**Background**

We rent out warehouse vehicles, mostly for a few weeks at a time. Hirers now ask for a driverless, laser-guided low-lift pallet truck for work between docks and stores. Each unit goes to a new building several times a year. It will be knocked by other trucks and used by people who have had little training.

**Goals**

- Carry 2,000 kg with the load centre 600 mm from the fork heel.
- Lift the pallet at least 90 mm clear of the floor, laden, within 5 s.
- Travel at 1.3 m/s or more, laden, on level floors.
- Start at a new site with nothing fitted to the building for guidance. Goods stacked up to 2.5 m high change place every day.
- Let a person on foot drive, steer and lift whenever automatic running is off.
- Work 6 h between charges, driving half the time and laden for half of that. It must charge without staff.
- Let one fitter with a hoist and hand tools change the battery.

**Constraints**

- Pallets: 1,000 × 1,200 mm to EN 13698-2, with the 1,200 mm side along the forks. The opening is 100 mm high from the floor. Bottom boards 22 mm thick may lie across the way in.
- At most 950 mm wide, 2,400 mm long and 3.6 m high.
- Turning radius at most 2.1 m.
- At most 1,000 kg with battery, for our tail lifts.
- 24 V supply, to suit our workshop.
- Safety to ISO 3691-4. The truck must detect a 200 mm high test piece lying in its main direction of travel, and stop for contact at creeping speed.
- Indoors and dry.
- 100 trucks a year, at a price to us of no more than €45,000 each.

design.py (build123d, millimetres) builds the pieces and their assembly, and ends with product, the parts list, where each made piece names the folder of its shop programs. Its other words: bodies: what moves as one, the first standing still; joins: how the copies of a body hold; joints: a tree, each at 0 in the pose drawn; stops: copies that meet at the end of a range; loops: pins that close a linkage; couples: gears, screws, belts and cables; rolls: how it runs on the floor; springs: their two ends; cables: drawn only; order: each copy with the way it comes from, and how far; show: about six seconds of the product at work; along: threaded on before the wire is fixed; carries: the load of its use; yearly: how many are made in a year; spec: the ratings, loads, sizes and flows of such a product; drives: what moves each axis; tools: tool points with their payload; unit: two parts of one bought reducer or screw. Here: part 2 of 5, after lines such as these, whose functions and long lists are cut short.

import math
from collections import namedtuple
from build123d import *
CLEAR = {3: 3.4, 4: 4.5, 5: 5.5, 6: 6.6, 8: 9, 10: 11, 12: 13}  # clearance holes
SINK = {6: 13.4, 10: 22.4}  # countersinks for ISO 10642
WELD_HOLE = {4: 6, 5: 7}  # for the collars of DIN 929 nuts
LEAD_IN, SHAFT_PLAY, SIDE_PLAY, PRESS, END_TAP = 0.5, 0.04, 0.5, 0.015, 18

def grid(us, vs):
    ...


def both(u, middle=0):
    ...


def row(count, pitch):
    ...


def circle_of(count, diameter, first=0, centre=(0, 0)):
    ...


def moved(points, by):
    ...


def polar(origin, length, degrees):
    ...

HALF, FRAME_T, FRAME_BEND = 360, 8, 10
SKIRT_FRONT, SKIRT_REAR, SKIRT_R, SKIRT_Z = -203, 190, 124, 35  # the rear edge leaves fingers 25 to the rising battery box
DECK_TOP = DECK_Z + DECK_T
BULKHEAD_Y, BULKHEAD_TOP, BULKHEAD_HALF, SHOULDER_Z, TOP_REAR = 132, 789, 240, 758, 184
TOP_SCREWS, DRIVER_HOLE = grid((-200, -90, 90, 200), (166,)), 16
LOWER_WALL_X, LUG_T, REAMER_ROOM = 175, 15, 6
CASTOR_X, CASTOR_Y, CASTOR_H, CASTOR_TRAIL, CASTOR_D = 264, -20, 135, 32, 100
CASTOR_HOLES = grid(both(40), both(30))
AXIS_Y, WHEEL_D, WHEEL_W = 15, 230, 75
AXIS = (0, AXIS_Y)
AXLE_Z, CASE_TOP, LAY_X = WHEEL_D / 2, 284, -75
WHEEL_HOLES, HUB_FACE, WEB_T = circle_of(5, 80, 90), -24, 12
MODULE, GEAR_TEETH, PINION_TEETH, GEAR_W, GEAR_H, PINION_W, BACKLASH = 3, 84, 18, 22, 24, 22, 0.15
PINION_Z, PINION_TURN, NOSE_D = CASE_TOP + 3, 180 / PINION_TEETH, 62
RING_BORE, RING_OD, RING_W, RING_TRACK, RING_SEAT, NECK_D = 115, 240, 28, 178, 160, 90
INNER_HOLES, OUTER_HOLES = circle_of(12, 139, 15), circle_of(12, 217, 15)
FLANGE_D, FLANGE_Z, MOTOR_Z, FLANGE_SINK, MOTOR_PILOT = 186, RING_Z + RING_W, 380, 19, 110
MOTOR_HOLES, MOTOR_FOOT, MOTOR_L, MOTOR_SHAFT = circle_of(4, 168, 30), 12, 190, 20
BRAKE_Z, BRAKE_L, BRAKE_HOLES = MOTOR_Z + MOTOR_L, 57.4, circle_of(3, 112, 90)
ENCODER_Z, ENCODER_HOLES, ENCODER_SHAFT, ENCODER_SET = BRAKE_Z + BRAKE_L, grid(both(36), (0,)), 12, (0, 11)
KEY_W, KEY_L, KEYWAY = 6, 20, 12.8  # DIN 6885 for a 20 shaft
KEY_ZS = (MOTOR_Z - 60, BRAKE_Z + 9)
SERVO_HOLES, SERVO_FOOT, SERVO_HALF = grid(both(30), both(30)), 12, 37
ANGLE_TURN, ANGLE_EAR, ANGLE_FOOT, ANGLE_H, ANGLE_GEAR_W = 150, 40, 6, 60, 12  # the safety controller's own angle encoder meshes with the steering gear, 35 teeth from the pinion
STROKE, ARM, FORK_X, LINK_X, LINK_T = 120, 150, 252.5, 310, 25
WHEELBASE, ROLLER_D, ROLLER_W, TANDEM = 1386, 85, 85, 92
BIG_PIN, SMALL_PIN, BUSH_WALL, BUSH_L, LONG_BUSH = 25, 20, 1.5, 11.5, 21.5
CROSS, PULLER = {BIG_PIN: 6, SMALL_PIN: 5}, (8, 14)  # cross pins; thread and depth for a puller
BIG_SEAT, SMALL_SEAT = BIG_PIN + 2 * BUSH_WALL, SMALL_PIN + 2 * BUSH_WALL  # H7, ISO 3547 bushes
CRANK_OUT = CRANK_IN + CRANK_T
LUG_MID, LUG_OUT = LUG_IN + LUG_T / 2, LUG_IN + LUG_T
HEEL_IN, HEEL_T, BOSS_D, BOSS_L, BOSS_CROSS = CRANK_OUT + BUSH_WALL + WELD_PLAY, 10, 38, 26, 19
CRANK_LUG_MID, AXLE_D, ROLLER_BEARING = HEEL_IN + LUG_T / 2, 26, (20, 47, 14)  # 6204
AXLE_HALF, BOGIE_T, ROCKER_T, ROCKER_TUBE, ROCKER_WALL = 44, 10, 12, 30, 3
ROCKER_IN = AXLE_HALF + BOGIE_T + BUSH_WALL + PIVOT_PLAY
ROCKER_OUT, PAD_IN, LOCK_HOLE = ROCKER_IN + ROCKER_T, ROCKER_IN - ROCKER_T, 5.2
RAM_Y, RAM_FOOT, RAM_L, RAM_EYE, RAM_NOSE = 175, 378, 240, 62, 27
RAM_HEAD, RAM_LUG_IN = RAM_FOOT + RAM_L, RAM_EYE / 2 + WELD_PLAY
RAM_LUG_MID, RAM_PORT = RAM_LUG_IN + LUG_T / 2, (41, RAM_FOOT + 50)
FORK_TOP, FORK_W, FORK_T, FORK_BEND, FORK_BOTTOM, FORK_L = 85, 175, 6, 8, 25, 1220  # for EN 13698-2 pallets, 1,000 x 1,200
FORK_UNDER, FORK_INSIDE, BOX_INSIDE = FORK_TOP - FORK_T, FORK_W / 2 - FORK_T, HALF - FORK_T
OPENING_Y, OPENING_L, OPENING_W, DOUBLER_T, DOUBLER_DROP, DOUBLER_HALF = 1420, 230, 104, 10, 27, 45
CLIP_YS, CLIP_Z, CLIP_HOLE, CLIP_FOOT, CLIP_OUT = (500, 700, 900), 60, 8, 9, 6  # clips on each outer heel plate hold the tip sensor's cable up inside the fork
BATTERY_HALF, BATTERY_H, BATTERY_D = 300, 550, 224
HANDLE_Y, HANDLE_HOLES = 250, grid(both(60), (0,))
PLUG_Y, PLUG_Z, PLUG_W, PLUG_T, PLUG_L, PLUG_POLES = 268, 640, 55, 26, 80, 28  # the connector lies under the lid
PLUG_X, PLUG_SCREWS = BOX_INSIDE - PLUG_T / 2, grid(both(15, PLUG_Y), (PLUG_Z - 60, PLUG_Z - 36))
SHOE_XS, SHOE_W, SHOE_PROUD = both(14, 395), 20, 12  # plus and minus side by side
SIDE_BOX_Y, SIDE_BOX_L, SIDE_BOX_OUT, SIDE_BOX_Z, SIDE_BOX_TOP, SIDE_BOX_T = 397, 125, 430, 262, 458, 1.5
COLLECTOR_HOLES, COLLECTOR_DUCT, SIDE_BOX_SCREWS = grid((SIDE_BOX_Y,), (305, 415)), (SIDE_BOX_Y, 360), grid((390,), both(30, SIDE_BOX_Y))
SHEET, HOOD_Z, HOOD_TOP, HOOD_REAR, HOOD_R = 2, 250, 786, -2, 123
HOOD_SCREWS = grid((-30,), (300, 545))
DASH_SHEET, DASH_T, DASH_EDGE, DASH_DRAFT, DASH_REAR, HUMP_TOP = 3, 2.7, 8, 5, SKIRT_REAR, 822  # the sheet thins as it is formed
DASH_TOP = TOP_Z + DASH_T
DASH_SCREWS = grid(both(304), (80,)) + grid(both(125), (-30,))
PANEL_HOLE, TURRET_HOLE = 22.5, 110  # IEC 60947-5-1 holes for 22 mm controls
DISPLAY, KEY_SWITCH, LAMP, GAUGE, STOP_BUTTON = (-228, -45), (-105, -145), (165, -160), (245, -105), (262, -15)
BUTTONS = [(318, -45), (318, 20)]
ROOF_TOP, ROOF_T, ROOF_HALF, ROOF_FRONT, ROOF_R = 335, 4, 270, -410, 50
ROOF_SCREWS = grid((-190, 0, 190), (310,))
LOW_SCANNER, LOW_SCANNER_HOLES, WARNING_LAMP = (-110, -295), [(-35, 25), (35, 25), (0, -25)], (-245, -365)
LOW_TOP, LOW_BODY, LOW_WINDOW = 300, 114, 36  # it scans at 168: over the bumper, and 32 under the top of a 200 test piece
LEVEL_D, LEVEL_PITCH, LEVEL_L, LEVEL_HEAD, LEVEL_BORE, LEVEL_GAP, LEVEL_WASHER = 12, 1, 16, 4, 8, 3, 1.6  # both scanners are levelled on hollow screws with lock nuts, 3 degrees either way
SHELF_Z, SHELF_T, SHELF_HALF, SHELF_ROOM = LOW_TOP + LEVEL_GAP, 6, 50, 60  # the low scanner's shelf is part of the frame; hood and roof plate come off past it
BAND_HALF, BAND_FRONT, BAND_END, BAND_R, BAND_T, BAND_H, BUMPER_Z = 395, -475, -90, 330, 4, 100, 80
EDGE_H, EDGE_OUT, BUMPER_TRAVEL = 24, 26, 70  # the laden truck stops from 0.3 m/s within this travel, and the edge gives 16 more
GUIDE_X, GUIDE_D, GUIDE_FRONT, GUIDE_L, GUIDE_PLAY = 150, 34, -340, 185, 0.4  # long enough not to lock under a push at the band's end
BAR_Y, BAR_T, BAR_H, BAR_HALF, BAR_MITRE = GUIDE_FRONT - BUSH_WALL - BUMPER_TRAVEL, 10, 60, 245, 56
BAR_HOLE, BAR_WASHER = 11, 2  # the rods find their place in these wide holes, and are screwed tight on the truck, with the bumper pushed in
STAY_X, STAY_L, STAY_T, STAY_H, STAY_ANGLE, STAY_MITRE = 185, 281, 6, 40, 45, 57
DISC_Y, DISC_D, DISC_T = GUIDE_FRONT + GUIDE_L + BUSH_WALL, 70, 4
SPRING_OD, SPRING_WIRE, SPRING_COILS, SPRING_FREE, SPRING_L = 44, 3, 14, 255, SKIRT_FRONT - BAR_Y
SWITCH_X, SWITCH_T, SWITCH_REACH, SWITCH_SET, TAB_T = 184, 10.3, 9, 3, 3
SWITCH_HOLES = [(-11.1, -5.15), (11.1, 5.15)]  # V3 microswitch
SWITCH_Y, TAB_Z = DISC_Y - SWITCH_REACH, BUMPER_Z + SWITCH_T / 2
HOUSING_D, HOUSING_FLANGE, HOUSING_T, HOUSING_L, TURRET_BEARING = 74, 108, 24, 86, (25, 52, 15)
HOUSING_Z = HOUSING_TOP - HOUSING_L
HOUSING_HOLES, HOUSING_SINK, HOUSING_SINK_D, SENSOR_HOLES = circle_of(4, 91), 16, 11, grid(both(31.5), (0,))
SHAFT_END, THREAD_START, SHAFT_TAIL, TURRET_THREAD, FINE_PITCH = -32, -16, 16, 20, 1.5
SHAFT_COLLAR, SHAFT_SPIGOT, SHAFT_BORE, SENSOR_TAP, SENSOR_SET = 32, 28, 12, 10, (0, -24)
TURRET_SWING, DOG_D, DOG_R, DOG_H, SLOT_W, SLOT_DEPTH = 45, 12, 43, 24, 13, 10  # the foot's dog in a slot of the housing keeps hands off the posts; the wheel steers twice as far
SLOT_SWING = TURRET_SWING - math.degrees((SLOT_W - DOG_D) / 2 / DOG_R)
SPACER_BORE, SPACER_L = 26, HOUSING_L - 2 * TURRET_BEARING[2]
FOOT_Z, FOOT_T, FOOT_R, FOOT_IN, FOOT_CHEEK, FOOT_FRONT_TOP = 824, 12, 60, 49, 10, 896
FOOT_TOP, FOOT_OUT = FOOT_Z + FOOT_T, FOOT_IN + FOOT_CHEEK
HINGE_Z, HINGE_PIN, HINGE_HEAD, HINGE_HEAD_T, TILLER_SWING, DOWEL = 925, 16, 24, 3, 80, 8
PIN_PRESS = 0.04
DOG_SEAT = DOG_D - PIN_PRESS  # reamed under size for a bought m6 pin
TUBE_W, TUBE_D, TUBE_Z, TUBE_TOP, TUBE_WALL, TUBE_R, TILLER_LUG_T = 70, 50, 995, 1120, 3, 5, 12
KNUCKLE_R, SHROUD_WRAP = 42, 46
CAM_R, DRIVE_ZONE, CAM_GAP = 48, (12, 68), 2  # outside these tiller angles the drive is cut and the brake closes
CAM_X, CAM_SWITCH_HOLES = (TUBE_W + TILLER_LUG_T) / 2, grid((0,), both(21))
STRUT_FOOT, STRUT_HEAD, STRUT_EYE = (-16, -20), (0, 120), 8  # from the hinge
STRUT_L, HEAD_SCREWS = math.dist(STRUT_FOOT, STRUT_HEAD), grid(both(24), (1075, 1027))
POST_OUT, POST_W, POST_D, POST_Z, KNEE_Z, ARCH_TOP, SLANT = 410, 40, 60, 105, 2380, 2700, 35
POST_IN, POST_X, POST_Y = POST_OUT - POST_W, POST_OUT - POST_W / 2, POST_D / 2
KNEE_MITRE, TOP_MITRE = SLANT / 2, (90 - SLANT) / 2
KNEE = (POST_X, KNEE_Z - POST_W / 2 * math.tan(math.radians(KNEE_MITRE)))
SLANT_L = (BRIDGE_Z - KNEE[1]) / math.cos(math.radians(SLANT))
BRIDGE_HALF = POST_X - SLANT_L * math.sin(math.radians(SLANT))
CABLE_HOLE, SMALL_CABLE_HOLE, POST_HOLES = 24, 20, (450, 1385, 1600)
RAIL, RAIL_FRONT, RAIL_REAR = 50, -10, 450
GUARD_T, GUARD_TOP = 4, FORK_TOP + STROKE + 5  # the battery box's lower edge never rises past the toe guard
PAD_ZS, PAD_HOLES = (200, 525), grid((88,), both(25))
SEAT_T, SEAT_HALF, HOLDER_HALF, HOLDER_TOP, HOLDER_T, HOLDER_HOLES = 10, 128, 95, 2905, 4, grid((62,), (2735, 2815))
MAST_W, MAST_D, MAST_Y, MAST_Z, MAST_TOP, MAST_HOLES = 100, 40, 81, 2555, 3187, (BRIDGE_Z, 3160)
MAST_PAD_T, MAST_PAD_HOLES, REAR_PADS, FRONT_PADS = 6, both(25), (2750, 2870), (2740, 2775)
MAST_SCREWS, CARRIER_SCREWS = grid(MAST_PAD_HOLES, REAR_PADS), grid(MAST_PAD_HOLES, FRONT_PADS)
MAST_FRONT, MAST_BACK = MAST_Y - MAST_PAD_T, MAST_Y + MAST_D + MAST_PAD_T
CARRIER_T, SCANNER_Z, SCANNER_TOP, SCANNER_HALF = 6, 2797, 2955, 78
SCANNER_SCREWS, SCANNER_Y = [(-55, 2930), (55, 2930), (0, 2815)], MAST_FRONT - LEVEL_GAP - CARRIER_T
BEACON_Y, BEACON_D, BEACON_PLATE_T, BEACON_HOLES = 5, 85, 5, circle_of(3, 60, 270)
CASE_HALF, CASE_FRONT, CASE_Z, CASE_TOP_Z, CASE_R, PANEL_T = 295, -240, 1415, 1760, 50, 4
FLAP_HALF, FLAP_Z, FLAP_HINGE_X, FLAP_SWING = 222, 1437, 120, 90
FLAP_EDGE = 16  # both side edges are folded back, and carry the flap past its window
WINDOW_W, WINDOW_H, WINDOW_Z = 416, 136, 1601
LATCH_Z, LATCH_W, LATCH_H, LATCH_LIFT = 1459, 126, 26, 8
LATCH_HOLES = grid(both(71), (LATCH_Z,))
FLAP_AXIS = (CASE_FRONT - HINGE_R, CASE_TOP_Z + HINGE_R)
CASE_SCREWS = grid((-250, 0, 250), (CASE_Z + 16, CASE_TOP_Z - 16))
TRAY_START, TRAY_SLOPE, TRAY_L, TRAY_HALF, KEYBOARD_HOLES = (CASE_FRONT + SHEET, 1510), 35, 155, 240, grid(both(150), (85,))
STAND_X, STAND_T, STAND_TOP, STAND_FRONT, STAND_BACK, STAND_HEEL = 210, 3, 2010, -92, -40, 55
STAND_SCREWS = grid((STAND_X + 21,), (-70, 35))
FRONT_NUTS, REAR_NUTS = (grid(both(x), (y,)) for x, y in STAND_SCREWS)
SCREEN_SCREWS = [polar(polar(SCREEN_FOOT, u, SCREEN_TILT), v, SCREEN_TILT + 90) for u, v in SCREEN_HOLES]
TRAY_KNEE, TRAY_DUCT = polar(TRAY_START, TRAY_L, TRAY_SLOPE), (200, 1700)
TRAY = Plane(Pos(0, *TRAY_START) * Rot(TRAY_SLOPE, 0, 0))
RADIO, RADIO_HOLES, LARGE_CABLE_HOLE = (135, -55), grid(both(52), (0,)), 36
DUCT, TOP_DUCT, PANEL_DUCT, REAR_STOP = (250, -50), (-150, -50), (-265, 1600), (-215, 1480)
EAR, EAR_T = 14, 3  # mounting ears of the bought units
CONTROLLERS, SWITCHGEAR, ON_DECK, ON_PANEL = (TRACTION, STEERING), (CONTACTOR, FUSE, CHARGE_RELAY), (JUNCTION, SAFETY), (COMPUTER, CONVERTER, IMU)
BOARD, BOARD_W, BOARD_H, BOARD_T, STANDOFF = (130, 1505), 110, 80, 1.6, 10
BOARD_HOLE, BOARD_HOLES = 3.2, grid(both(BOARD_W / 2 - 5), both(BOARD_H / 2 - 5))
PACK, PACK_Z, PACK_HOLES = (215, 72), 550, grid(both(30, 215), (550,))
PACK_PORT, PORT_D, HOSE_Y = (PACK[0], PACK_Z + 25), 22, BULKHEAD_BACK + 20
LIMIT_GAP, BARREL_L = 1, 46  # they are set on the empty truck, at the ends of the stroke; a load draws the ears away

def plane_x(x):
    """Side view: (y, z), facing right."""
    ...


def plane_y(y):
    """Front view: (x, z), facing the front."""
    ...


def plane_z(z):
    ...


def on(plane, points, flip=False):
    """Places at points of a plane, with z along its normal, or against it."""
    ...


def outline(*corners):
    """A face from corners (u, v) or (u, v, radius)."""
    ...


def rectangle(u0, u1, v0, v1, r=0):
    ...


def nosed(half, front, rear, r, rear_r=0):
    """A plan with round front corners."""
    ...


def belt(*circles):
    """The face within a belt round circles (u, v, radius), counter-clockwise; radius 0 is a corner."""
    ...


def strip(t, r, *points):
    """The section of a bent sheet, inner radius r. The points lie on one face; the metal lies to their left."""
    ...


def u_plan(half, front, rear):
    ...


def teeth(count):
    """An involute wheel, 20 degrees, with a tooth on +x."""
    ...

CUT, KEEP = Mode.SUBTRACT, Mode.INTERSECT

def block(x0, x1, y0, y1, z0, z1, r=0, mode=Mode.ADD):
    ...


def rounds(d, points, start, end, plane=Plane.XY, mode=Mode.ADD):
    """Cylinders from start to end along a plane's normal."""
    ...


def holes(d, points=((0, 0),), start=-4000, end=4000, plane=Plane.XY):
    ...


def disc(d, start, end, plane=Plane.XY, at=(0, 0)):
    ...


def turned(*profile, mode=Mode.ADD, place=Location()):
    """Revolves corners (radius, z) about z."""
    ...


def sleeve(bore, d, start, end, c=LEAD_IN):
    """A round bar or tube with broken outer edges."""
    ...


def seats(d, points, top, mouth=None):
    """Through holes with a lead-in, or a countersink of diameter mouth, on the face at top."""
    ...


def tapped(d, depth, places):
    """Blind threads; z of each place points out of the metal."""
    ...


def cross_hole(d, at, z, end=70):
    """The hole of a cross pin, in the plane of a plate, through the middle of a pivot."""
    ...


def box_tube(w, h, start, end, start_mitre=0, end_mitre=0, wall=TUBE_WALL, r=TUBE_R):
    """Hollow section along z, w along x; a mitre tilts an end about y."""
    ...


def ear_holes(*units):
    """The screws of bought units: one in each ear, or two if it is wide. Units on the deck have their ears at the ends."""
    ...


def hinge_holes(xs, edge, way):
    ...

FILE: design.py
def make_bogie_plate():
    with BuildPart() as plate:
        extrude(rectangle(*both(TANDEM / 2 + 18), -20, 20, 16), BOGIE_T)
        seats(SMALL_SEAT, [(0, 0)], BOGIE_T)
        seats(CLEAR[10], grid(both(TANDEM / 2), (0,)), BOGIE_T, SINK[10])
    return plate.part


def make_roller_axle():
    bore, _, width = ROLLER_BEARING
    with BuildPart() as axle:
        sleeve(0, bore, -AXLE_HALF, AXLE_HALF)
        sleeve(0, AXLE_D, *both(ROLLER_W / 2 - width))
        tapped(10, END_TAP, on(plane_z(AXLE_HALF), [(0, 0)]) + on(plane_z(-AXLE_HALF), [(0, 0)], True))
    return axle.part


def pivot_pin(d, start, end, cross_at, cross=None):
    with BuildPart() as pin:
        sleeve(0, d - SHAFT_PLAY, start, end, 1)
        cross_hole(cross or CROSS[d], (0, 0), cross_at)
    return pin.part


def make_frame_pin():
    return pivot_pin(BIG_PIN, *both(HEEL_IN + LUG_T + 2), CRANK_LUG_MID)


def make_heel_pin():
    return pivot_pin(BIG_PIN, *both(HEEL_IN + BOSS_L), HEEL_IN + BOSS_CROSS)


def make_crank_pin():
    return pivot_pin(BIG_PIN, *both(CRANK_OUT + 2), 0)


def make_rod_pin():
    return pivot_pin(SMALL_PIN, *both(ROCKER_OUT), 0)


def make_rocker_pin():
    return pivot_pin(SMALL_PIN, *both(FORK_W / 2), FORK_INSIDE - DOUBLER_T / 2, LOCK_HOLE)


def make_bogie_pin():
    return pivot_pin(SMALL_PIN, AXLE_HALF + SIDE_PLAY, ROCKER_OUT + 1, ROCKER_IN + ROCKER_T / 2)


def make_link_pin():
    with BuildPart() as pin:
        add(pivot_pin(SMALL_PIN, *both(LUG_OUT + 2), LUG_MID))
        tapped(*PULLER, on(plane_z(-LUG_OUT - 2), [(0, 0)], True))
    return pin.part


def make_cylinder_pin():
    return pivot_pin(BIG_PIN, *both(RAM_LUG_IN + LUG_T + 2), -RAM_LUG_MID)


# ---------------------------------------------------------------- hood, dash and bumper
def shelf_notch(top):
    """Open downward, so that a cover passes the low scanner and its shelf."""
    extrude(plane_y(SKIRT_FRONT) * rectangle(*both(SHELF_ROOM, LOW_SCANNER[0]), 0, top, 5), SHEET + ROOF_T, mode=CUT)


def make_hood():
    with BuildPart() as hood:
        extrude(plane_z(HOOD_Z) * strip(SHEET, HOOD_R, *u_plan(HALF + SHEET, SKIRT_FRONT - SHEET, HOOD_REAR)), HOOD_TOP - SIDE_PLAY - HOOD_Z)
        holes(CLEAR[6], HOOD_SCREWS, plane=Plane.YZ)
        holes(CLEAR[6], ROOF_SCREWS, plane=Plane.XZ)
        shelf_notch(ROOF_TOP - ROOF_T)
    return hood.part


def dash_form(inset):
    """The dash as a solid, inset from its outer face: a drafted pan, with a hump round the tiller and a ridge along the rear."""
    with BuildPart() as form:
        lean = math.tan(math.radians(DASH_DRAFT))
        plans = [(z, inset + (z - HOOD_TOP) * lean) for z in (HOOD_TOP - 4 * inset, DASH_TOP - inset)]
        loft([plane_z(z) * nosed(HALF + SHEET - s, SKIRT_FRONT - SHEET + s, DASH_REAR - s, HOOD_R + SHEET - s, 25 - s) for z, s in plans])
        fillet(form.edges().group_by(Axis.Z)[-1], DASH_EDGE - inset)
        humps = []
        for z, s in ((DASH_TOP - inset, inset * 0.55), (HUMP_TOP - inset, inset * 0.55 + 14)):
            half = [(98 - s, -85 + s, 45 - s), (98 - s, 102 + s, 30 + s), (315 - s, 102 + s, 32 - s), (315 - s, DASH_REAR - 11 - s, 32 - s)]
            humps.append(plane_z(z) * outline(*half, *[(-x, y, r) for x, y, r in half[::-1]]))
        loft(humps)
        fillet(form.edges().group_by(Axis.Z)[-1], DASH_EDGE - inset)
    return form.part


def make_dash():
    with BuildPart() as dash:
        add(dash_form(0))
        add(dash_form(DASH_T), mode=CUT)
        holes(TURRET_HOLE, [AXIS])
        holes(PANEL_HOLE, [DISPLAY, KEY_SWITCH, LAMP, GAUGE, STOP_BUTTON, *BUTTONS])
        holes(CLEAR[6], DASH_SCREWS)
        holes(DRIVER_HOLE, TOP_SCREWS)  # the driver reaches the top plate's screws
    return dash.part


def make_roof_plate():
    with BuildPart() as roof:
        rear = SKIRT_FRONT - SHEET
        extrude(plane_x(-ROOF_HALF) * strip(ROOF_T, ROOF_T, (rear, ROOF_TOP - 40), (rear, ROOF_TOP), (ROOF_FRONT, ROOF_TOP)), 2 * ROOF_HALF)
        extrude(nosed(ROOF_HALF, ROOF_FRONT, 0, ROOF_R), ROOF_TOP, mode=KEEP)
        holes(CLEAR[6], ROOF_SCREWS, plane=Plane.XZ)
        holes(CLEAR[6], [WARNING_LAMP])
        shelf_notch(SHELF_Z + 2 * SHELF_T)
    return roof.part


def make_scanner_shelf():
    with BuildPart() as shelf:
        root = SKIRT_FRONT - LOW_SCANNER[1]
        extrude(outline((-SHELF_HALF, root), (-SHELF_HALF, 5, 20), (-18, -45, 20), (18, -45, 20), (SHELF_HALF, 5, 20), (SHELF_HALF, root)), SHELF_T)
        holes(LEVEL_D, LOW_SCANNER_HOLES)
    return shelf.part


def make_bumper_band():
    with BuildPart() as band:
        extrude(strip(BAND_T, BAND_R - BAND_T, *u_plan(BAND_HALF, BAND_FRONT, BAND_END)), BAND_H / 2, both=True)
    return band.part


def mitred(start, end, t, h, start_mitre, end_mitre):
    """Flat bar on edge along x; the mitres lengthen its +y face."""
    a, b = (t / 2 * math.tan(math.radians(m)) for m in (start_mitre, end_mitre))
    extrude(outline((start + a, -t / 2), (end - b, -t / 2), (end + b, t / 2), (start - a, t / 2)), h / 2, both=True)


def make_bumper_bar():
    with BuildPart() as bar:
        mitred(-BAR_HALF, BAR_HALF, BAR_T, BAR_H, BAR_MITRE, BAR_MITRE)
        holes(BAR_HOLE, grid(both(GUIDE_X), (0,)), plane=Plane.XZ)
    return bar.part


def make_bumper_stay():  # from the bar to the band's end
    with BuildPart() as stay:
        mitred(0, STAY_L, STAY_T, STAY_H, STAY_ANGLE, STAY_MITRE)
    return stay.part


def make_guide_sleeve():  # the pair is reamed parallel after welding
    with BuildPart() as guide:
        sleeve(0, GUIDE_D, 0, GUIDE_L, 1)
        with Locations(*on(Plane.XY, [(0, 0)], True), *on(plane_z(GUIDE_L), [(0, 0)])):
            CounterSinkHole(SMALL_SEAT / 2, SMALL_SEAT / 2 + LEAD_IN, GUIDE_L, 90)
    return guide.part


def make_guide_rod():
    with BuildPart() as rod:
        sleeve(0, SMALL_PIN - GUIDE_PLAY, 0, DISC_Y - BAR_Y, 1)
        tapped(8, END_TAP, on(plane_z(DISC_Y - BAR_Y), [(0, 0)]) + on(Plane.XY, [(0, 0)], True))
    return rod.part


def make_stop_disc():
    with BuildPart() as plate:
        disc(DISC_D, 0, DISC_T)
        holes(CLEAR[8])
    return plate.part


def make_switch_tab():
    with BuildPart() as tab:
        root = SKIRT_FRONT + FRAME_T - SWITCH_Y
        extrude(outline((-17, root), (37, root), (17, -12, 10), (17, 13, 2), (4, 13, 2), (4, 6, 2), (-17, 6, 2)), TAB_T)
        with BuildSketch(), Locations(*SWITCH_HOLES):  # the switch is set in these slots
            SlotCenterToCenter(SWITCH_SET, CLEAR[3], 90)
        extrude(amount=TAB_T, mode=CUT)
    return tab.part


def make_bumper_spring():
    with BuildPart() as spring:
        disc(SPRING_OD, 0, SPRING_L)
        holes(SPRING_OD - 2 * SPRING_WIRE)
    return spring.part


# ---------------------------------------------------------------- tiller
def make_turret_housing():
    _, seat, width = TURRET_BEARING
    r, c, under = (seat - PRESS) / 2, LEAD_IN, HOUSING_L - HOUSING_T
    with BuildPart() as housing:
        turned((r + c, 0), (HOUSING_D / 2 - 1, 0), (HOUSING_D / 2, 1), (HOUSING_D / 2, under), (HOUSING_FLANGE / 2, under), (HOUSING_FLANGE / 2, HOUSING_L), (r + c, HOUSING_L), (r, HOUSING_L - c),
               (r, HOUSING_L - width), (r - 3, HOUSING_L - width), (r - 3, width), (r, width), (r, c))
        with Locations(*on(plane_z(HOUSING_L), HOUSING_HOLES)):
            CounterBoreHole(CLEAR[6] / 2, HOUSING_SINK_D / 2, HOUSING_SINK, HOUSING_T)
        with BuildSketch(plane_z(HOUSING_L)):  # the slot's ends are the swivel's stops
            SlotArc(Edge.make_three_point_arc(*(polar((0, 0), DOG_R, a - 90) for a in (-SLOT_SWING, 0, SLOT_SWING))), SLOT_W)
        extrude(amount=-SLOT_DEPTH, mode=CUT)
        tapped(4, SENSOR_TAP, on(Plane.XY, SENSOR_HOLES, True))
    return housing.part


def make_turret_shaft():  # hollow for the tiller's cable
    with BuildPart() as shaft:
        sleeve(0, SHAFT_TAIL, SHAFT_END, THREAD_START + 1)
        sleeve(0, TURRET_THREAD, THREAD_START, 2, 1)  # M20 x 1.5
        sleeve(0, TURRET_BEARING[0], LEAD_IN, HOUSING_L + 1)
        sleeve(0, SHAFT_COLLAR, HOUSING_L, FOOT_Z - HOUSING_Z)
        sleeve(0, SHAFT_SPIGOT, HOUSING_L + 1, FOOT_TOP - 2 - HOUSING_Z)
        holes(SHAFT_BORE)
    return shaft.part


def make_turret_spacer():  # between the inner rings
    with BuildPart() as spacer:
        sleeve(SPACER_BORE, SHAFT_COLLAR, 0, SPACER_L)
    return spacer.part


def make_foot_base():
    with BuildPart() as base:
        extrude(rectangle(*both(FOOT_OUT), *both(FOOT_R), 3), FOOT_T)
        holes(SHAFT_SPIGOT + 0.3)
        seats(DOG_SEAT, [(0, -DOG_R)], FOOT_T)
        holes(4, moved(CAM_SWITCH_HOLES, (CAM_X, 0)))
    return base.part


def make_foot_cheek():
    with BuildPart() as plate:
        sole = FOOT_TOP - HINGE_Z
        extrude(outline((-FOOT_R, sole), (FOOT_R, sole), (FOOT_R, FOOT_R, FOOT_R), (-FOOT_R, FOOT_R, FOOT_R)), FOOT_CHEEK)
        seats(HINGE_PIN, [(0, 0)], FOOT_CHEEK)
        seats(DOWEL, [STRUT_FOOT], FOOT_CHEEK)
    return plate.part


def make_foot_wall():
    with BuildPart() as plate:
        extrude(rectangle(*both(FOOT_IN), FOOT_TOP, FOOT_FRONT_TOP), BAND_T)
    return plate.part


def make_tiller_lug():
    reach, start = math.hypot(*STRUT_FOOT), math.degrees(math.atan2(STRUT_FOOT[1], STRUT_FOOT[0]))
    over = math.degrees((0.5 - PIN_PRESS) / 2 / reach)
    with BuildPart() as plate:
        extrude(belt((0, 0, KNUCKLE_R), (0, STRUT_HEAD[1], 20)), TILLER_LUG_T)
        with BuildSketch():  # the cam lies over the tiller switch in the drive zone
            Circle(CAM_R)
            add(outline((0, 0), *[polar((0, 0), 2 * CAM_R, -90 - a) for a in DRIVE_ZONE]), mode=KEEP)
        extrude(amount=TILLER_LUG_T)
        with BuildSketch():  # the slot's ends are the tiller's stops
            SlotArc(Edge.make_three_point_arc(*(polar((0, 0), reach, start - a) for a in (over, TILLER_SWING / 2, TILLER_SWING - over))), DOWEL + 0.5)
        extrude(amount=TILLER_LUG_T, mode=CUT)
        seats(HINGE_PIN + 2, [(0, 0)], TILLER_LUG_T)
        seats(DOWEL, [STRUT_HEAD], TILLER_LUG_T)
    return plate.part


def make_tiller_shroud():
    """Closes the knuckle's front between the lugs; the origin is the hinge."""
    top = (-TUBE_D / 2, TUBE_Z - HINGE_Z - 1)
    tangent = math.degrees(math.atan2(top[1], top[0]) + math.acos(KNUCKLE_R / math.hypot(*top)))
    corner = polar((0, 0), KNUCKLE_R / math.cos(math.radians(SHROUD_WRAP / 2)), tangent + SHROUD_WRAP / 2)
    with BuildPart() as shroud:
        extrude(strip(SHEET, KNUCKLE_R - SHEET, top, corner, polar(corner, 26, tangent + SHROUD_WRAP + 90)), TUBE_W)
    return shroud.part


def make_tiller_tube():
    with BuildPart() as tube:
        box_tube(TUBE_W, TUBE_D, TUBE_Z, TUBE_TOP)
        holes(CLEAR[8], [(0, HINGE_Z + STRUT_HEAD[1])], plane=Plane.YZ)
        holes(CLEAR[5], HEAD_SCREWS, 0, plane=Plane.XZ)
    return tube.part


def pressed_pin(length):
    with BuildPart() as pin:
        sleeve(0, DOWEL + PIN_PRESS, *both(length / 2), 1)
    return pin.part


def make_tiller_stop_pin():
    return pressed_pin(2 * FOOT_OUT)


def make_strut_pin():
    return pressed_pin(TUBE_W + 2 * TILLER_LUG_T)


def make_hinge_pin():
    with BuildPart() as pin:
        sleeve(0, HINGE_PIN - SHAFT_PLAY, -FOOT_OUT - 1, FOOT_OUT)
        sleeve(0, HINGE_HEAD, -FOOT_OUT - HINGE_HEAD_T, -FOOT_OUT)
        tapped(8, END_TAP, on(plane_z(FOOT_OUT), [(0, 0)]))
    return pin.part


# ---------------------------------------------------------------- arch
def make_post():
    with BuildPart() as post:
        box_tube(POST_W, POST_D, POST_Z, KNEE[1], 0, KNEE_MITRE)
        holes(CABLE_HOLE, grid((0,), POST_HOLES), end=0, plane=Plane.YZ)
    return post.part


def make_slant():
    with BuildPart() as slant:
        box_tube(POST_W, POST_D, 0, SLANT_L, -KNEE_MITRE, TOP_MITRE)
    return slant.part


def make_bridge():
    with BuildPart() as bridge:
        box_tube(POST_W, POST_D, -BRIDGE_HALF, BRIDGE_HALF, -TOP_MITRE, TOP_MITRE)
        holes(SMALL_CABLE_HOLE, end=0, plane=Plane.XZ)
        holes(SMALL_CABLE_HOLE, end=0, plane=Plane.YZ)
    return bridge.part


def make_side_rail():
    with BuildPart() as rail:
        box_tube(RAIL, RAIL, 0, RAIL_REAR - RAIL_FRONT)
    return rail.part


def make_toe_guard():
    with BuildPart() as guard:
        extrude(rectangle(SKIRT_REAR, RAIL_REAR, POST_Z - RAIL + 2 * TUBE_R, GUARD_TOP, 10), GUARD_T)
    return guard.part


def make_post_pad():
    with BuildPart() as pad:
        extrude(rectangle(8, 108, -45, 45, 6), POST_IN - HALF)
        holes(CLEAR[8], PAD_HOLES)
    return pad.part


def make_back_panel():
    with BuildPart() as panel:
        extrude(plane_x(-POST_IN) * strip(PANEL_T, PANEL_T, (POST_D, CASE_TOP_Z), (0, CASE_TOP_Z), (0, CASE_Z), (POST_D, CASE_Z)), 2 * POST_IN)
        holes(CLEAR[4], CASE_SCREWS, plane=Plane.XZ)
        holes(4, ear_holes(*ON_PANEL), plane=Plane.XZ)
        holes(3, moved(BOARD_HOLES, BOARD), plane=Plane.XZ)
        holes(LARGE_CABLE_HOLE, [PANEL_DUCT], plane=Plane.XZ)
        holes(PANEL_HOLE, [REAR_STOP], plane=Plane.XZ)
        holes(WELD_HOLE[5], REAR_NUTS, CASE_TOP_Z - PANEL_T)
    return panel.part


def make_scanner_seat():
    with BuildPart() as seat:
        extrude(rectangle(-SEAT_HALF, SEAT_HALF, -8, MAST_BACK + 15, 8), SEAT_T)
        block(*both(MAST_W / 2 + SIDE_PLAY), MAST_FRONT - SIDE_PLAY, MAST_BACK + SIDE_PLAY, 0, SEAT_T, TUBE_R, CUT)
    return seat.part


def make_mast_holder():
    with BuildPart() as holder:
        back = MAST_BACK + HOLDER_T
        extrude(plane_z(ARCH_TOP + SEAT_T) * strip(HOLDER_T, HOLDER_T, (HOLDER_HALF, 45), (HOLDER_HALF, back), (-HOLDER_HALF, back), (-HOLDER_HALF, 45)), HOLDER_TOP - ARCH_TOP - SEAT_T)
        holes(CLEAR[6], MAST_SCREWS, plane=Plane.XZ)
        holes(CLEAR[8], HOLDER_HOLES, plane=Plane.YZ)
    return holder.part


def make_mast():
    with BuildPart() as mast:
        box_tube(MAST_W, MAST_D, MAST_Z, MAST_TOP)
        holes(6, MAST_SCREWS, end=0, plane=Plane.XZ)
        holes(6, CARRIER_SCREWS, 0, plane=Plane.XZ)
        holes(SMALL_CABLE_HOLE, grid((0,), MAST_HOLES), 0, plane=Plane.XZ)
    return mast.part


def make_mast_pad():  # tapped together with the mast's wall
    with BuildPart() as pad:
        extrude(rectangle(*both(40), *both(10), 3), MAST_PAD_T)
        holes(6, grid(MAST_PAD_HOLES, (0,)))
    return pad.part


def make_beacon_plate():
    with BuildPart() as plate:
        extrude(rectangle(-56, 56, -48, MAST_Y + MAST_D + 5, 6), BEACON_PLATE_T)
        holes(CLEAR[4], moved(BEACON_HOLES, (0, BEACON_Y)))
        holes(14, [(0, BEACON_Y), (0, MAST_Y + MAST_D / 2)])
    return plate.part


def make_scanner_carrier():
    with BuildPart() as plate:
        extrude(rectangle(-75, 75, 2720, SCANNER_TOP - 5, 6), CARRIER_T)
        holes(LEVEL_D, CARRIER_SCREWS)  # the hollow screws set the pitch; their bores give the roll
        seats(CLEAR[6], SCANNER_SCREWS, CARRIER_T, SINK[6])
    return plate.part


# ---------------------------------------------------------------- control box
def make_control_box():
    with BuildPart() as box:
        extrude(plane_z(CASE_Z) * strip(SHEET, CASE_R - SHEET, *u_plan(CASE_HALF, CASE_FRONT, 0)), CASE_TOP_Z - CASE_Z)
        block(*both(FLAP_HALF + 1.5), CASE_FRONT, 0, FLAP_Z - 1.5, CASE_TOP_Z, mode=CUT)
    return box.part


def case_end(z, way):
    """Top (way -1) or floor (way 1) of the control box, with a flange for the back panel's screws."""
    with BuildPart() as end:
        section = [(CASE_FRONT + SHEET, z), (0, z), (0, z + way * 26)][::way]
        extrude(plane_x(SHEET - CASE_HALF) * strip(SHEET, SHEET, *section), 2 * (CASE_HALF - SHEET))
        extrude(nosed(CASE_HALF - SHEET, CASE_FRONT + SHEET, 1, CASE_R - SHEET + 0.5), 2 * z, mode=KEEP)
        holes(WELD_HOLE[4], [p for p in CASE_SCREWS if abs(p[1] - z) < 26], plane=Plane.XZ)
    return end.part


def make_box_top():
    with BuildPart() as top:
        add(case_end(CASE_TOP_Z, -1))
        holes(WELD_HOLE[4], hinge_holes(both(FLAP_HINGE_X), FLAP_AXIS[0], 1) + moved(RADIO_HOLES, RADIO))
        holes(WELD_HOLE[5], FRONT_NUTS)
        holes(CABLE_HOLE, [TOP_DUCT])
    return top.part


def make_box_bottom():
    with BuildPart() as bottom:
        add(case_end(CASE_Z, 1))
        holes(CABLE_HOLE, [DUCT])
    return bottom.part

def make_keyboard_tray():
    with BuildPart() as tray:
        extrude(plane_x(-TRAY_HALF) * strip(SHEET, SHEET, (TRAY_KNEE[0], CASE_TOP_Z - SHEET), TRAY_KNEE, TRAY_START), 2 * TRAY_HALF)
        holes(CLEAR[4], KEYBOARD_HOLES, -5, 5, TRAY)
        holes(SMALL_CABLE_HOLE, [TRAY_DUCT], plane=Plane.XZ)
        for x in both(FLAP_HALF - SHEET / 2):  # for the flap's folded edges
            extrude(TRAY * rectangle(*both(4.5, x), -5, FLAP_EDGE + 6, 2), 5, both=True, mode=CUT)
    return tray.part


def make_flap():
    back = SHEET - FLAP_EDGE
    with BuildPart() as flap:
        extrude(plane_y(CASE_TOP_Z) * strip(SHEET, SHEET, (FLAP_HALF, back), (FLAP_HALF, SHEET), (-FLAP_HALF, SHEET), (-FLAP_HALF, back)), CASE_TOP_Z - FLAP_Z)
        extrude(plane_x(0) * outline((FLAP_Z, back), (FLAP_Z + 10, back), (FLAP_Z, back + 10)), FLAP_HALF, both=True, mode=CUT)
        for x in both(FLAP_HALF):  # the folds end under the box's top
            block(*both(5, x), CASE_TOP_Z - 2 * SHEET, CASE_TOP_Z, back, SHEET, mode=CUT)
        block(*both(WINDOW_W / 2), *both(WINDOW_H / 2, WINDOW_Z), 0, SHEET, 3, CUT)
        block(*both(LATCH_W / 2 + 0.25), *both(LATCH_H / 2 + 0.25, LATCH_Z), 0, SHEET, 2, CUT)
        holes(CLEAR[3], LATCH_HOLES)
        holes(WELD_HOLE[4], hinge_holes(both(FLAP_HINGE_X), FLAP_AXIS[1], -1))
    return flap.part


def make_right_stand():
    with BuildPart() as stand:
        extrude(plane_y(STAND_HEEL) * strip(STAND_T, STAND_T, (STAND_X, STAND_TOP), (STAND_X, CASE_TOP_Z), (STAND_X + 32, CASE_TOP_Z)), STAND_HEEL - STAND_FRONT)
        extrude(plane_x(STAND_X) * outline((STAND_BACK, STAND_TOP), (STAND_BACK, CASE_TOP_Z + 18, 90), (STAND_HEEL, CASE_TOP_Z + 18), (STAND_HEEL, STAND_TOP)), STAND_T, mode=CUT)
        fillet(stand.edges().filter_by(Axis.X).group_by(Axis.Z)[-1], 8)
        holes(CLEAR[5], STAND_SCREWS, end=CASE_TOP_Z + STAND_T)
        holes(CLEAR[5], SCREEN_SCREWS + [(STAND_BACK - 14, z) for z in (1920, 1955, 1990)], plane=Plane.YZ)
    return stand.part


def make_left_stand():
    with BuildPart() as stand:
        add(make_right_stand().mirror(Plane.YZ))
    return stand.part


def make_io_board():
    with BuildPart() as board:
        extrude(rectangle(*both(BOARD_W / 2), *both(BOARD_H / 2)), BOARD_T)
        holes(BOARD_HOLE, BOARD_HOLES)
    return board.part


# ---------------------------------------------------------------- bought: standard parts
def screw(standard, d, length):
    """ISO4762, ISO7380, ISO10642 or ISO4017 (M8); the shank points to -z."""
    r, c = d / 2, 0.1 * d
    across, high = {"ISO4762": ({3: 5.5, 4: 7, 5: 8.5, 6: 10, 8: 13, 10: 16, 12: 18}[d], d), "ISO7380": ({3: 5.7, 4: 7.6, 5: 9.5, 6: 10.5, 8: 14, 10: 17.5, 12: 21}[d], 0.55 * d),
                    "ISO10642": (2.24 * d, 0), "ISO4017": (d, 0.65 * d)}[standard]
    head = {"ISO4762": [(r, 0), (across / 2, 0), (across / 2, high - c), (across / 2 - c, high)], "ISO10642": [(r, r - across / 2), (across / 2, 0)], "ISO4017": [(r, high)],
            "ISO7380": [(r, 0), (across / 2, 0), (across / 2, 0.15 * high), (0.8 * r + 0.25 * d, 0.75 * high, 0.4 * d), (0.35 * d, high)]}[standard]
    with BuildPart() as part:
        turned((0, -length), (r - c, -length), (r, c - length), *head, (0, high))
        with BuildSketch(plane_z(high)):
            RegularPolygon(13 / 2 if standard == "ISO4017" else 0.3 * d, 6, major_radius=False)
        extrude(amount=-high if standard == "ISO4017" else -0.4 * d, mode=Mode.ADD if standard == "ISO4017" else CUT)
    return part.part


def set_screw(d, length):
    with BuildPart() as part:
        turned((0, -length), (0.38 * d, -length), (d / 2, 0.12 * d - length), (d / 2, 0), (0, 0))
        with BuildSketch():
            RegularPolygon(d / 4, 6, major_radius=False)
        extrude(amount=-0.39 * length, mode=CUT)
    return part.part


def ring(bore, d, length):
    with BuildPart() as part:
        disc(d, 0, length)
        holes(bore)
    return part.part


def nut(d, flats, height):
    with BuildPart() as part:
        with BuildSketch():
            RegularPolygon(flats / 2, 6, major_radius=False)
        extrude(amount=height)
        holes(d)
    return part.part


def weld_nut(d, flats, height):
    """DIN 929: its collar centres it in the sheet."""
    with BuildPart() as part:
        add(nut(d, flats, height))
        disc(WELD_HOLE[d] - 0.1, -0.65, 0)
        holes(d)
    return part.part


def dowel(d, length):
    with BuildPart() as part:
        sleeve(0, d, 0, length)
    return part.part


def spring_pin(d, length):
    with BuildPart() as part:
        sleeve(0.6 * d, d, *both(length / 2))
        block(*both(0.06 * d), 0, d, *both(length), mode=CUT)
    return part.part


def bush(bore, wall, length, flange):
    """The flange's underside lies on z = 0."""
    with BuildPart() as part:
        sleeve(bore, bore + 2 * wall, wall - length, wall, 0.4)
        turned((bore / 2, 0), (flange / 2, 0), (flange / 2, wall), (bore / 2, wall))
    return part.part


def grommet(hole):
    return bush(hole - 3, 1.5, 8, hole + 5)


def make_cable_clip():
    """The flange's underside lies on z = 0, and the cable runs along x."""
    with BuildPart() as clip:
        sleeve(0, CLIP_HOLE, -CLIP_FOOT, 1, 1)
        disc(16, 0, 1.5)
        block(-3, 3, -4, 4, 0, CLIP_OUT + 4)
        holes(4, [(0, CLIP_OUT)], plane=Plane.YZ)
    return clip.part


def make_key():
    with BuildPart() as key:
        extrude(plane_x(KEYWAY - 0.3 - KEY_W) * rectangle(*both(KEY_W / 2), 0, KEY_L, KEY_W / 2), KEY_W)
    return key.part


def key_seat(z):
    extrude(plane_x(KEYWAY - 0.3 - KEY_W) * rectangle(*both((KEY_W - 2 * PRESS) / 2), z, z + KEY_L, (KEY_W - 2 * PRESS) / 2), KEY_W, mode=CUT)


def keyed_bore(start, end):
    holes(MOTOR_SHAFT, start=start, end=end)
    block(0, KEYWAY, *both(KEY_W / 2), start, end, mode=CUT)


def tube_plug(w, h):
    with BuildPart() as plug:
        block(*both(w / 2), *both(h / 2), 0, 3, TUBE_R)
        block(*both(w / 2 - TUBE_WALL + 0.03), *both(h / 2 - TUBE_WALL + 0.03), -12, 0, 3)
        block(*both(w / 2 - 2 * TUBE_WALL), *both(h / 2 - 2 * TUBE_WALL), -12, 0, 2, CUT)
    return plug.part


def make_levelling_screw():
    """Its tip lies on z = 0."""
    with BuildPart() as part:
        with BuildSketch(plane_z(LEVEL_L)):
            RegularPolygon(14 / 2, 6, major_radius=False)
        extrude(amount=LEVEL_HEAD)
        sleeve(0, LEVEL_D, 0, LEVEL_L + 1)
        holes(LEVEL_BORE)
    return part.part


def make_standoff():
    with BuildPart() as post:
        add(nut(3, 5.5, STANDOFF))
        disc(3, -6, 2)
    return post.part


# ---------------------------------------------------------------- bought: drive unit
def make_slewing_outer():
    r, mid = RING_TRACK / 2 + 0.25, RING_W / 2
    with BuildPart() as outer:
        turned((r, 0), (RING_OD / 2 - 1, 0), (RING_OD / 2, 1), (RING_OD / 2, RING_W - 1), (RING_OD / 2 - 1, RING_W), (r, RING_W), (r, mid + 8), (r + 8, mid), (r, mid - 8))
        holes(8, OUTER_HOLES)
    return outer.part


def make_slewing_inner():
    r, mid = RING_TRACK / 2 - 0.25, RING_W / 2
    with BuildPart() as inner:
        turned((RING_BORE / 2, 0), (r, 0), (r, mid - 8.4), (r + 8.4, mid), (r, mid + 8.4), (r, RING_W), (RING_BORE / 2, RING_W))
        holes(CLEAR[8], INNER_HOLES)
    return inner.part


def make_gearbox_case():
    with BuildPart() as case:
        extrude(plane_z(CASE_TOP - 50) * belt((0, 0, 85), (LAY_X, 0, 68)), 50)
        extrude(plane_x(-125) * belt((0, AXLE_Z, 80), (0, CASE_TOP - 70, 44)), 80)
        sleeve(0, NECK_D - SHAFT_PLAY, CASE_TOP - 1, CASE_TOP + 36)
        disc(120, -130, -125, Plane.YZ, (0, AXLE_Z))  # bearing cover
        rounds(12, circle_of(6, 100, 0, (0, AXLE_Z)), -134, -130, Plane.YZ)
        extrude(plane_z(CASE_TOP - 42) * belt((0, 0, 20), (LAY_X, 0, 62)), 22, mode=CUT)
        holes(40, start=CASE_TOP - 20)
        holes(30, [(LAY_X, 0)], AXLE_Z, CASE_TOP - 42)
        holes(140, [(0, AXLE_Z)], -108, -56, Plane.YZ)
        holes(50, [(0, AXLE_Z)], -122, -40, Plane.YZ)
        holes(8, INNER_HOLES, CASE_TOP - 17)
    return case.part


def make_gearbox_input():
    with BuildPart() as shaft:
        disc(29.5, CASE_TOP - 40, CASE_TOP - 19)  # helical pinion
        disc(39.9, CASE_TOP - 19.9, KEY_ZS[0] + 30)
        keyed_bore(KEY_ZS[0] - 8, KEY_ZS[0] + 30)
    return shaft.part


def make_gearbox_layshaft():
    with BuildPart() as shaft:
        turned((0, AXLE_Z + 45), (8, AXLE_Z + 45), (11, AXLE_Z + 67), (11, AXLE_Z + 75), (14.95, AXLE_Z + 75), (14.95, CASE_TOP - 41.9), (59.75, CASE_TOP - 41.9), (59.75, CASE_TOP - 22), (0, CASE_TOP - 22))
    return shaft.part


def make_gearbox_output():
    with BuildPart() as shaft:  # z is the truck's x
        turned((0, -121.9), (24.95, -121.9), (24.95, -102), (67, -102), (67, -86.5), (45, -83.5), (45, -92), (24.95, -92), (24.95, -44), (55, -44), (55, HUB_FACE), (22.5, HUB_FACE),
               (22.5, HUB_FACE + WEB_T - 1), (21.5, HUB_FACE + WEB_T), (0, HUB_FACE + WEB_T))
        holes(12, WHEEL_HOLES, -44, HUB_FACE)
    return shaft.part


def make_wheel_centre():
    w = WHEEL_W / 2
    with BuildPart() as centre:
        turned((22.55, HUB_FACE), (84, HUB_FACE, 4), (86, -w), (95, -w), (95, w), (86, w), (84, HUB_FACE + WEB_T, 8), (22.55, HUB_FACE + WEB_T))
        holes(CLEAR[12], WHEEL_HOLES)
    return centre.part


def make_drive_tyre():
    with BuildPart() as tyre:
        turned((95, -WHEEL_W / 2), (WHEEL_D / 2, -WHEEL_W / 2, 6), (WHEEL_D / 2, WHEEL_W / 2, 6), (95, WHEEL_W / 2))
    return tyre.part


def make_motor_stator():
    with BuildPart() as stator:
        disc(FLANGE_D, 0, MOTOR_FOOT)
        sleeve(0, MOTOR_PILOT - SHAFT_PLAY, -4, 1)
        sleeve(0, 150, 1, MOTOR_L, 4)
        for z in range(36, 110, 12):  # cooling ribs
            turned((70, z), (76, z), (76, z + 6), (70, z + 6), mode=CUT)
        block(-33, 33, -88, -60, 125, 170, 4)  # terminal board: U, V, W
        rounds(8, grid((-24, 0, 24), (-80,)), 170, 182)
        holes(90, start=20, end=MOTOR_L - 20)
        holes(25)
        holes(CLEAR[8], MOTOR_HOLES)
        holes(6, BRAKE_HOLES, MOTOR_L - 16)
    return stator.part


def make_motor_rotor():
    with BuildPart() as rotor:
        disc(89, 20.1, MOTOR_L - 20.1)
        disc(24.9, -30, MOTOR_L + 9)
        sleeve(0, MOTOR_SHAFT, KEY_ZS[0] - 5 - MOTOR_Z, MOTOR_L + 40)
        sleeve(0, ENCODER_SHAFT, MOTOR_L, MOTOR_L + BRAKE_L + 20)
        for z in KEY_ZS:
            key_seat(z - MOTOR_Z)
    return rotor.part


def make_brake_body():
    with BuildPart() as body:
        disc(128, 0, 9)  # friction flange
        rounds(10, BRAKE_HOLES, 9, 18)
        disc(128, 18, BRAKE_L)  # armature and coil
        turned((60, 25), (65, 25), (65, 25.6), (60, 25.6), mode=CUT)
        holes(38)
        holes(6.4, BRAKE_HOLES)
        holes(4, ENCODER_HOLES, BRAKE_L - 10)
    return body.part


def make_brake_disc():
    with BuildPart() as rotor:
        disc(96, 9.15, 17.85)
        disc(34, 9, 29)
        keyed_bore(0, 30)
    return rotor.part


def make_encoder_body():
    with BuildPart() as body:
        extrude(rectangle(-42, 42, -8, 8, 4), 3)
        sleeve(0, 58, 0, 25, 1.5)
        holes(24.2, end=21)
        holes(5, [ENCODER_SET], 0, plane=Plane.XZ)  # for the set screw's key
        holes(CLEAR[4], ENCODER_HOLES)
    return body.part


def make_encoder_hub():
    with BuildPart() as hub:
        sleeve(ENCODER_SHAFT + 0.02, 24, 2, 20)
        holes(3, [ENCODER_SET], 0, plane=Plane.XZ)
    return hub.part


def make_servo_case():
    with BuildPart() as case:
        block(*both(SERVO_HALF), *both(SERVO_HALF), 0, SERVO_FOOT, 4)
        sleeve(0, NOSE_D - SHAFT_PLAY, PINION_Z + PINION_W + 2 - DECK_TOP, 1)
        disc(70, SERVO_FOOT, 90)  # planetary stages
        block(*both(30), *both(30), 90, 200, 18)  # motor
        sleeve(0, 54, 199, 228, 3)  # absolute encoder
        block(-12, 12, -42, -30, 165, 195, 2)  # plugs
        holes(25, end=10)
        holes(CLEAR[6], SERVO_HOLES)
    return case.part


def make_servo_shaft():
    with BuildPart() as shaft:
        disc(24.9, PINION_W, DECK_TOP + 9.9 - PINION_Z)
        sleeve(0, MOTOR_SHAFT, 0.5, PINION_W + 1)
        key_seat(1.5)
        holes(6, end=16)
    return shaft.part


def make_angle_encoder():
    with BuildPart() as case:
        extrude(belt((ANGLE_EAR, 0, 8), (0, 0, NOSE_D / 2 + 1), (-ANGLE_EAR, 0, 8), (0, 0, NOSE_D / 2 + 1)), ANGLE_FOOT)
        sleeve(0, NOSE_D - SHAFT_PLAY, PINION_Z + PINION_W + 2 - DECK_TOP, 1)
        sleeve(0, 58, 1, ANGLE_H - 12, 2)
        disc(14, 1, ANGLE_H)  # M12 plug
        holes(12, end=10)
        holes(CLEAR[6], grid(both(ANGLE_EAR), (0,)))
    return case.part


def make_measuring_gear():
    with BuildPart() as gear:
        extrude(plane_z(4) * teeth(PINION_TEETH), ANGLE_GEAR_W)
        disc(11.9, 4, DECK_TOP + 9.9 - PINION_Z)
    return gear.part


def make_castor_top():
    with BuildPart() as top:
        block(*both(50), *both(42), CASTOR_H - 6, CASTOR_H, 8)
        sleeve(0, 72, CASTOR_H - 18, CASTOR_H - 5, 2)
        disc(16, CASTOR_H - 28, CASTOR_H - 17)
        disc(26, CASTOR_H - 31, CASTOR_H - 27.1)
        holes(CLEAR[8], CASTOR_HOLES)
    return top.part


def make_castor_fork():
    crown, axle = CASTOR_H - 18.1, (CASTOR_TRAIL, CASTOR_D / 2)
    with BuildPart() as fork:
        disc(72, crown - 8.9, crown)
        for x in (-29, 24):
            extrude(plane_x(x) * belt((-22, crown, 0), (*axle, 16), (30, crown, 0)), 5)
        disc(22, crown - 24, crown - 8, at=(0, -24.5))
        disc(15, -24, 24, Plane.YZ, axle)  # axle bolt, with head and nut
        for start in (-33, 29):
            disc(20, start, start + 4, Plane.YZ, axle)
        for start in (-24, 20.2):  # thread guards
            disc(70, start, start + 3.8, Plane.YZ, axle)
        holes(16.1, start=crown - 10)
    return fork.part


def make_castor_wheel():
    with BuildPart() as wheel:
        turned((7.55, -20), (CASTOR_D / 2, -20, 5), (CASTOR_D / 2, 20, 5), (7.55, 20))
    return wheel.part


def make_load_roller():
    w, r, seat, width = ROLLER_W / 2, ROLLER_D / 2, (ROLLER_BEARING[1] - PRESS) / 2, ROLLER_BEARING[2]
    with BuildPart() as roller:
        turned((seat, -w), (r, -w, 3), (r, w, 3), (seat, w), (seat, w - width), (20, w - width), (20, width - w), (seat, width - w))
    return roller.part


# ---------------------------------------------------------------- bought: hydraulics and battery
def make_cylinder_barrel():
    with BuildPart() as barrel:
        disc(50, *both(RAM_EYE / 2), Plane.YZ)
        disc(40, 15, 32)
        sleeve(0, 60, 29, RAM_L - 32, 2)
        disc(PORT_D, 20, RAM_PORT[0], Plane.YZ, (0, RAM_PORT[1] - RAM_FOOT))  # port G1/4
        holes(50, start=38, end=38 + STROKE + 24)
        holes(30.1, start=100)
        holes(BIG_PIN, plane=Plane.YZ)
    return barrel.part


def make_cylinder_rod():
    with BuildPart() as rod:
        disc(49.9, 38 - RAM_L, 62 - RAM_L)
        disc(30, 62 - RAM_L, -15)
        disc(50, *both(RAM_EYE / 2), Plane.YZ)
        holes(BIG_PIN, plane=Plane.YZ)
    return rod.part


def make_power_pack():
    with BuildPart() as pack:
        block(*both(50), -52, BULKHEAD_Y - PACK[1], *both(40), 3)
        disc(36, 52, 100, Plane.XZ, (18, 0))  # lowering valve's coil
        disc(20, 52, 72, Plane.XZ, (-25, 0))  # relief valve
        disc(PORT_D, PACK[1] - HOSE_Y - PORT_D / 2, 0, Plane.XZ, (0, PACK_PORT[1] - PACK_Z))  # port G1/4 with its banjo, through the bulkhead
        sleeve(0, 112, 40, 185, 4)  # motor, with its two terminals
        disc(110, -40, -34)  # the tank's flange and spigot
        disc(104, -52, -40)
        rounds(8, grid(both(20), (160,)), 40, 68, Plane.XZ)
        holes(10, moved(PACK_HOLES, (-PACK[0], -PACK_Z)), end=-40, plane=Plane.XZ)
    return pack.part


def make_pack_tank():
    with BuildPart() as tank:
        turned((0, -175), (55, -175, 15), (55, -40), (52, -40), (52, -172, 12), (0, -172))
        disc(26, 53, 75, Plane.XZ, (0, -62))  # filler
    return tank.part


def make_battery_tray():
    with BuildPart() as tray:
        block(*both(BATTERY_HALF), *both(BATTERY_D / 2), 0, BATTERY_H, 6)
        block(*both(BATTERY_HALF - 4), *both(BATTERY_D / 2 - 4), 4, BATTERY_H, 2, CUT)
        holes(16, grid(both(60), (BATTERY_H - 16,)), plane=Plane.YZ)  # for the hoist's hooks
    return tray.part


def make_battery_cells():
    top, xs = BATTERY_H - 25, [98 * (k - 2.5) for k in range(6)]
    with BuildPart() as cells:
        block(*both(BATTERY_HALF - 4), *both(BATTERY_D / 2 - 4), 4, top, 2)
        rounds(30, grid(xs, both(54)), top, top + 18)  # valves of the twelve cells
        rounds(16, grid(xs, (-90, -18, 18, 90)), top, top + 22)  # poles
        for k, (a, b) in enumerate(zip(xs, xs[1:])):  # in series: out along one row and back along the other, to the inner poles on the right
            for y in both(18 if k % 2 else 90):
                block(a, b, *both(6, y), top + 12, top + 20)
        block(*both(6, xs[0]), *both(18), top + 12, top + 20)
    return cells.part


def make_collector():
    front, rear = both(55, SIDE_BOX_Y)
    with BuildPart() as body:
        block(HALF, SIDE_BOX_OUT - 5, front, rear, SIDE_BOX_Z + 20, SIDE_BOX_TOP - SIDE_BOX_T, 4)
        holes(CLEAR[6], COLLECTOR_HOLES, plane=Plane.YZ)
        holes(CABLE_HOLE + 2, [COLLECTOR_DUCT], HALF, HALF + 2, Plane.YZ)
        holes(11, COLLECTOR_HOLES, HALF + 14, plane=Plane.YZ)
        holes(4, SIDE_BOX_SCREWS, SIDE_BOX_TOP - 12)
        sole, knee = SIDE_BOX_Z - SHOE_PROUD, SIDE_BOX_Z + 4
        for x in SHOE_XS:  # the shoes ride up on the station's plates by their ramps, and give 10
            extrude(plane_x(x - SHOE_W / 2) * outline((front + 5, knee + 16), (front + 5, knee), (front + 35, sole, 10), (rear - 35, sole, 10), (rear - 5, knee), (rear - 5, knee + 16)), SHOE_W)
    return body.part


def make_battery_socket():
    with BuildPart() as socket:
        block(*both(PLUG_T / 2), *both(PLUG_W / 2), -PLUG_L, 0, 4)
        block(*both(PLUG_T / 2 - 3), *both(PLUG_W / 2 - 3), -25, 0, 2, CUT)
        holes(6, moved(PLUG_SCREWS, (-PLUG_Y, -PLUG_Z)), 0, plane=Plane.YZ)
    return socket.part


def make_battery_plug():
    """It is pulled up by its handle, and stays on the battery's leads."""
    with BuildPart() as plug:
        block(*both(PLUG_T / 2), *both(PLUG_W / 2), 0, PLUG_L - 25, 4)
        block(*both(PLUG_T / 2 - 3.1), *both(PLUG_W / 2 - 3.1), -25, 0, 2)
        extrude(plane_x(-PLUG_T / 2 - 8) * rectangle(*both(PLUG_W / 2), 10, 74, 8), 8)
        extrude(plane_x(-PLUG_T / 2 - 8) * rectangle(*both(PLUG_W / 2 - 6), 44, 66, 6), 8, mode=CUT)
    return plug.part


def make_lid_handle():
    (left, _), (right, _) = HANDLE_HOLES
    with BuildPart() as handle:
        extrude(plane_y(8) * outline((left - 8, 0), (left + 8, 0), (left + 8, 27, 6), (right - 8, 27, 6), (right - 8, 0), (right + 8, 0), (right + 8, 37, 18), (left - 8, 37, 18)), 16)
        holes(5, HANDLE_HOLES, end=12)
    return handle.part


# ---------------------------------------------------------------- bought: electrics
def housed(unit, fins=0):
    """A unit in its case, on mounting ears, with its keyed sockets and its power studs or fins."""
    (u, v), (w, h, depth) = unit.at, unit.size
    with BuildPart() as case:
        block(*both(w / 2 + EAR * (unit in ON_DECK)), *both(h / 2 + EAR * (unit not in ON_DECK)), 0, EAR_T, 3)
        block(*both(w / 2), *both(h / 2), 0, depth - 10, 4)
        for x, y in unit.sockets:
            disc(12, 0, depth, at=(x, y))
            block(*both(1, x), y, y + 7, 0, depth)
        if unit.studs:
            rounds(10, unit.studs, 0, depth)
        for x in row(fins, (w - 10) / max(fins, 1)):
            block(*both(1.5, x), 26 - h / 2, h / 2 - 4, 0, depth)
        holes(CLEAR[4] if unit in ON_PANEL else CLEAR[6], moved(ear_holes(unit), (-u, -v)))
    return case.part


def make_horn():
    with BuildPart() as horn:
        turned((3.3, 0), (20, 0), (35, 10), (35, 24, 4), (10, 28), (10, 14), (3.3, 14))
    return horn.part


def make_barrel_sensor():  # M12 x 1, face on z = 0
    with BuildPart() as sensor:
        sleeve(0, 12, -40, 0)
        disc(8, -BARREL_L, -40)
    return sensor.part


def make_tiller_switch():  # it looks up at the lug's cam
    with BuildPart() as switch:
        block(*both(6), *both(13), 0, HINGE_Z - CAM_R - CAM_GAP - FOOT_TOP, 2)
        block(*both(6), *both(27), 0, EAR_T, 2)
        holes(CLEAR[4], CAM_SWITCH_HOLES)
    return switch.part


def make_microswitch():
    with BuildPart() as switch:
        block(*both(13.9), *both(7.95), *both(SWITCH_T / 2), 2)
        block(*both(2, -6.3), 7, SWITCH_REACH, *both(1.5))
        for y in both(3):
            block(13, 21.9, *both(0.25, y), *both(2.4))
        holes(3.1, SWITCH_HOLES)
    return switch.part


def make_safety_edge():
    h = EDGE_H / 2
    with BuildPart() as edge:
        with BuildLine() as path:
            FilletPolyline(*u_plan(BAND_HALF, BAND_FRONT, BAND_END), radius=BAND_R)
        with BuildSketch(plane_y(BAND_END)):
            add(outline((-BAND_HALF, -h), (-BAND_HALF, h), (-BAND_HALF - EDGE_OUT, h, h - 1), (-BAND_HALF - EDGE_OUT, -h, h - 1)))
            with Locations((-BAND_HALF - EDGE_OUT / 2 - 1, 0)):
                Circle(h - 4, mode=CUT)
        sweep(path=path.line)
    return edge.part


def make_low_scanner():
    with BuildPart() as case:
        block(*both(55), *both(45), -LOW_BODY, 0, 8)
        holes(6, LOW_SCANNER_HOLES, -14)
    return case.part


def make_low_window():
    with BuildPart() as window:
        turned((0, -LOW_BODY - LOW_WINDOW), (36, -LOW_BODY - LOW_WINDOW, 3), (43, -LOW_BODY), (0, -LOW_BODY))
    return window.part


def make_lamp_stem():
    with BuildPart() as stem:
        sleeve(0, 40, -68, 0, 2)
        holes(6, start=-14)
    return stem.part
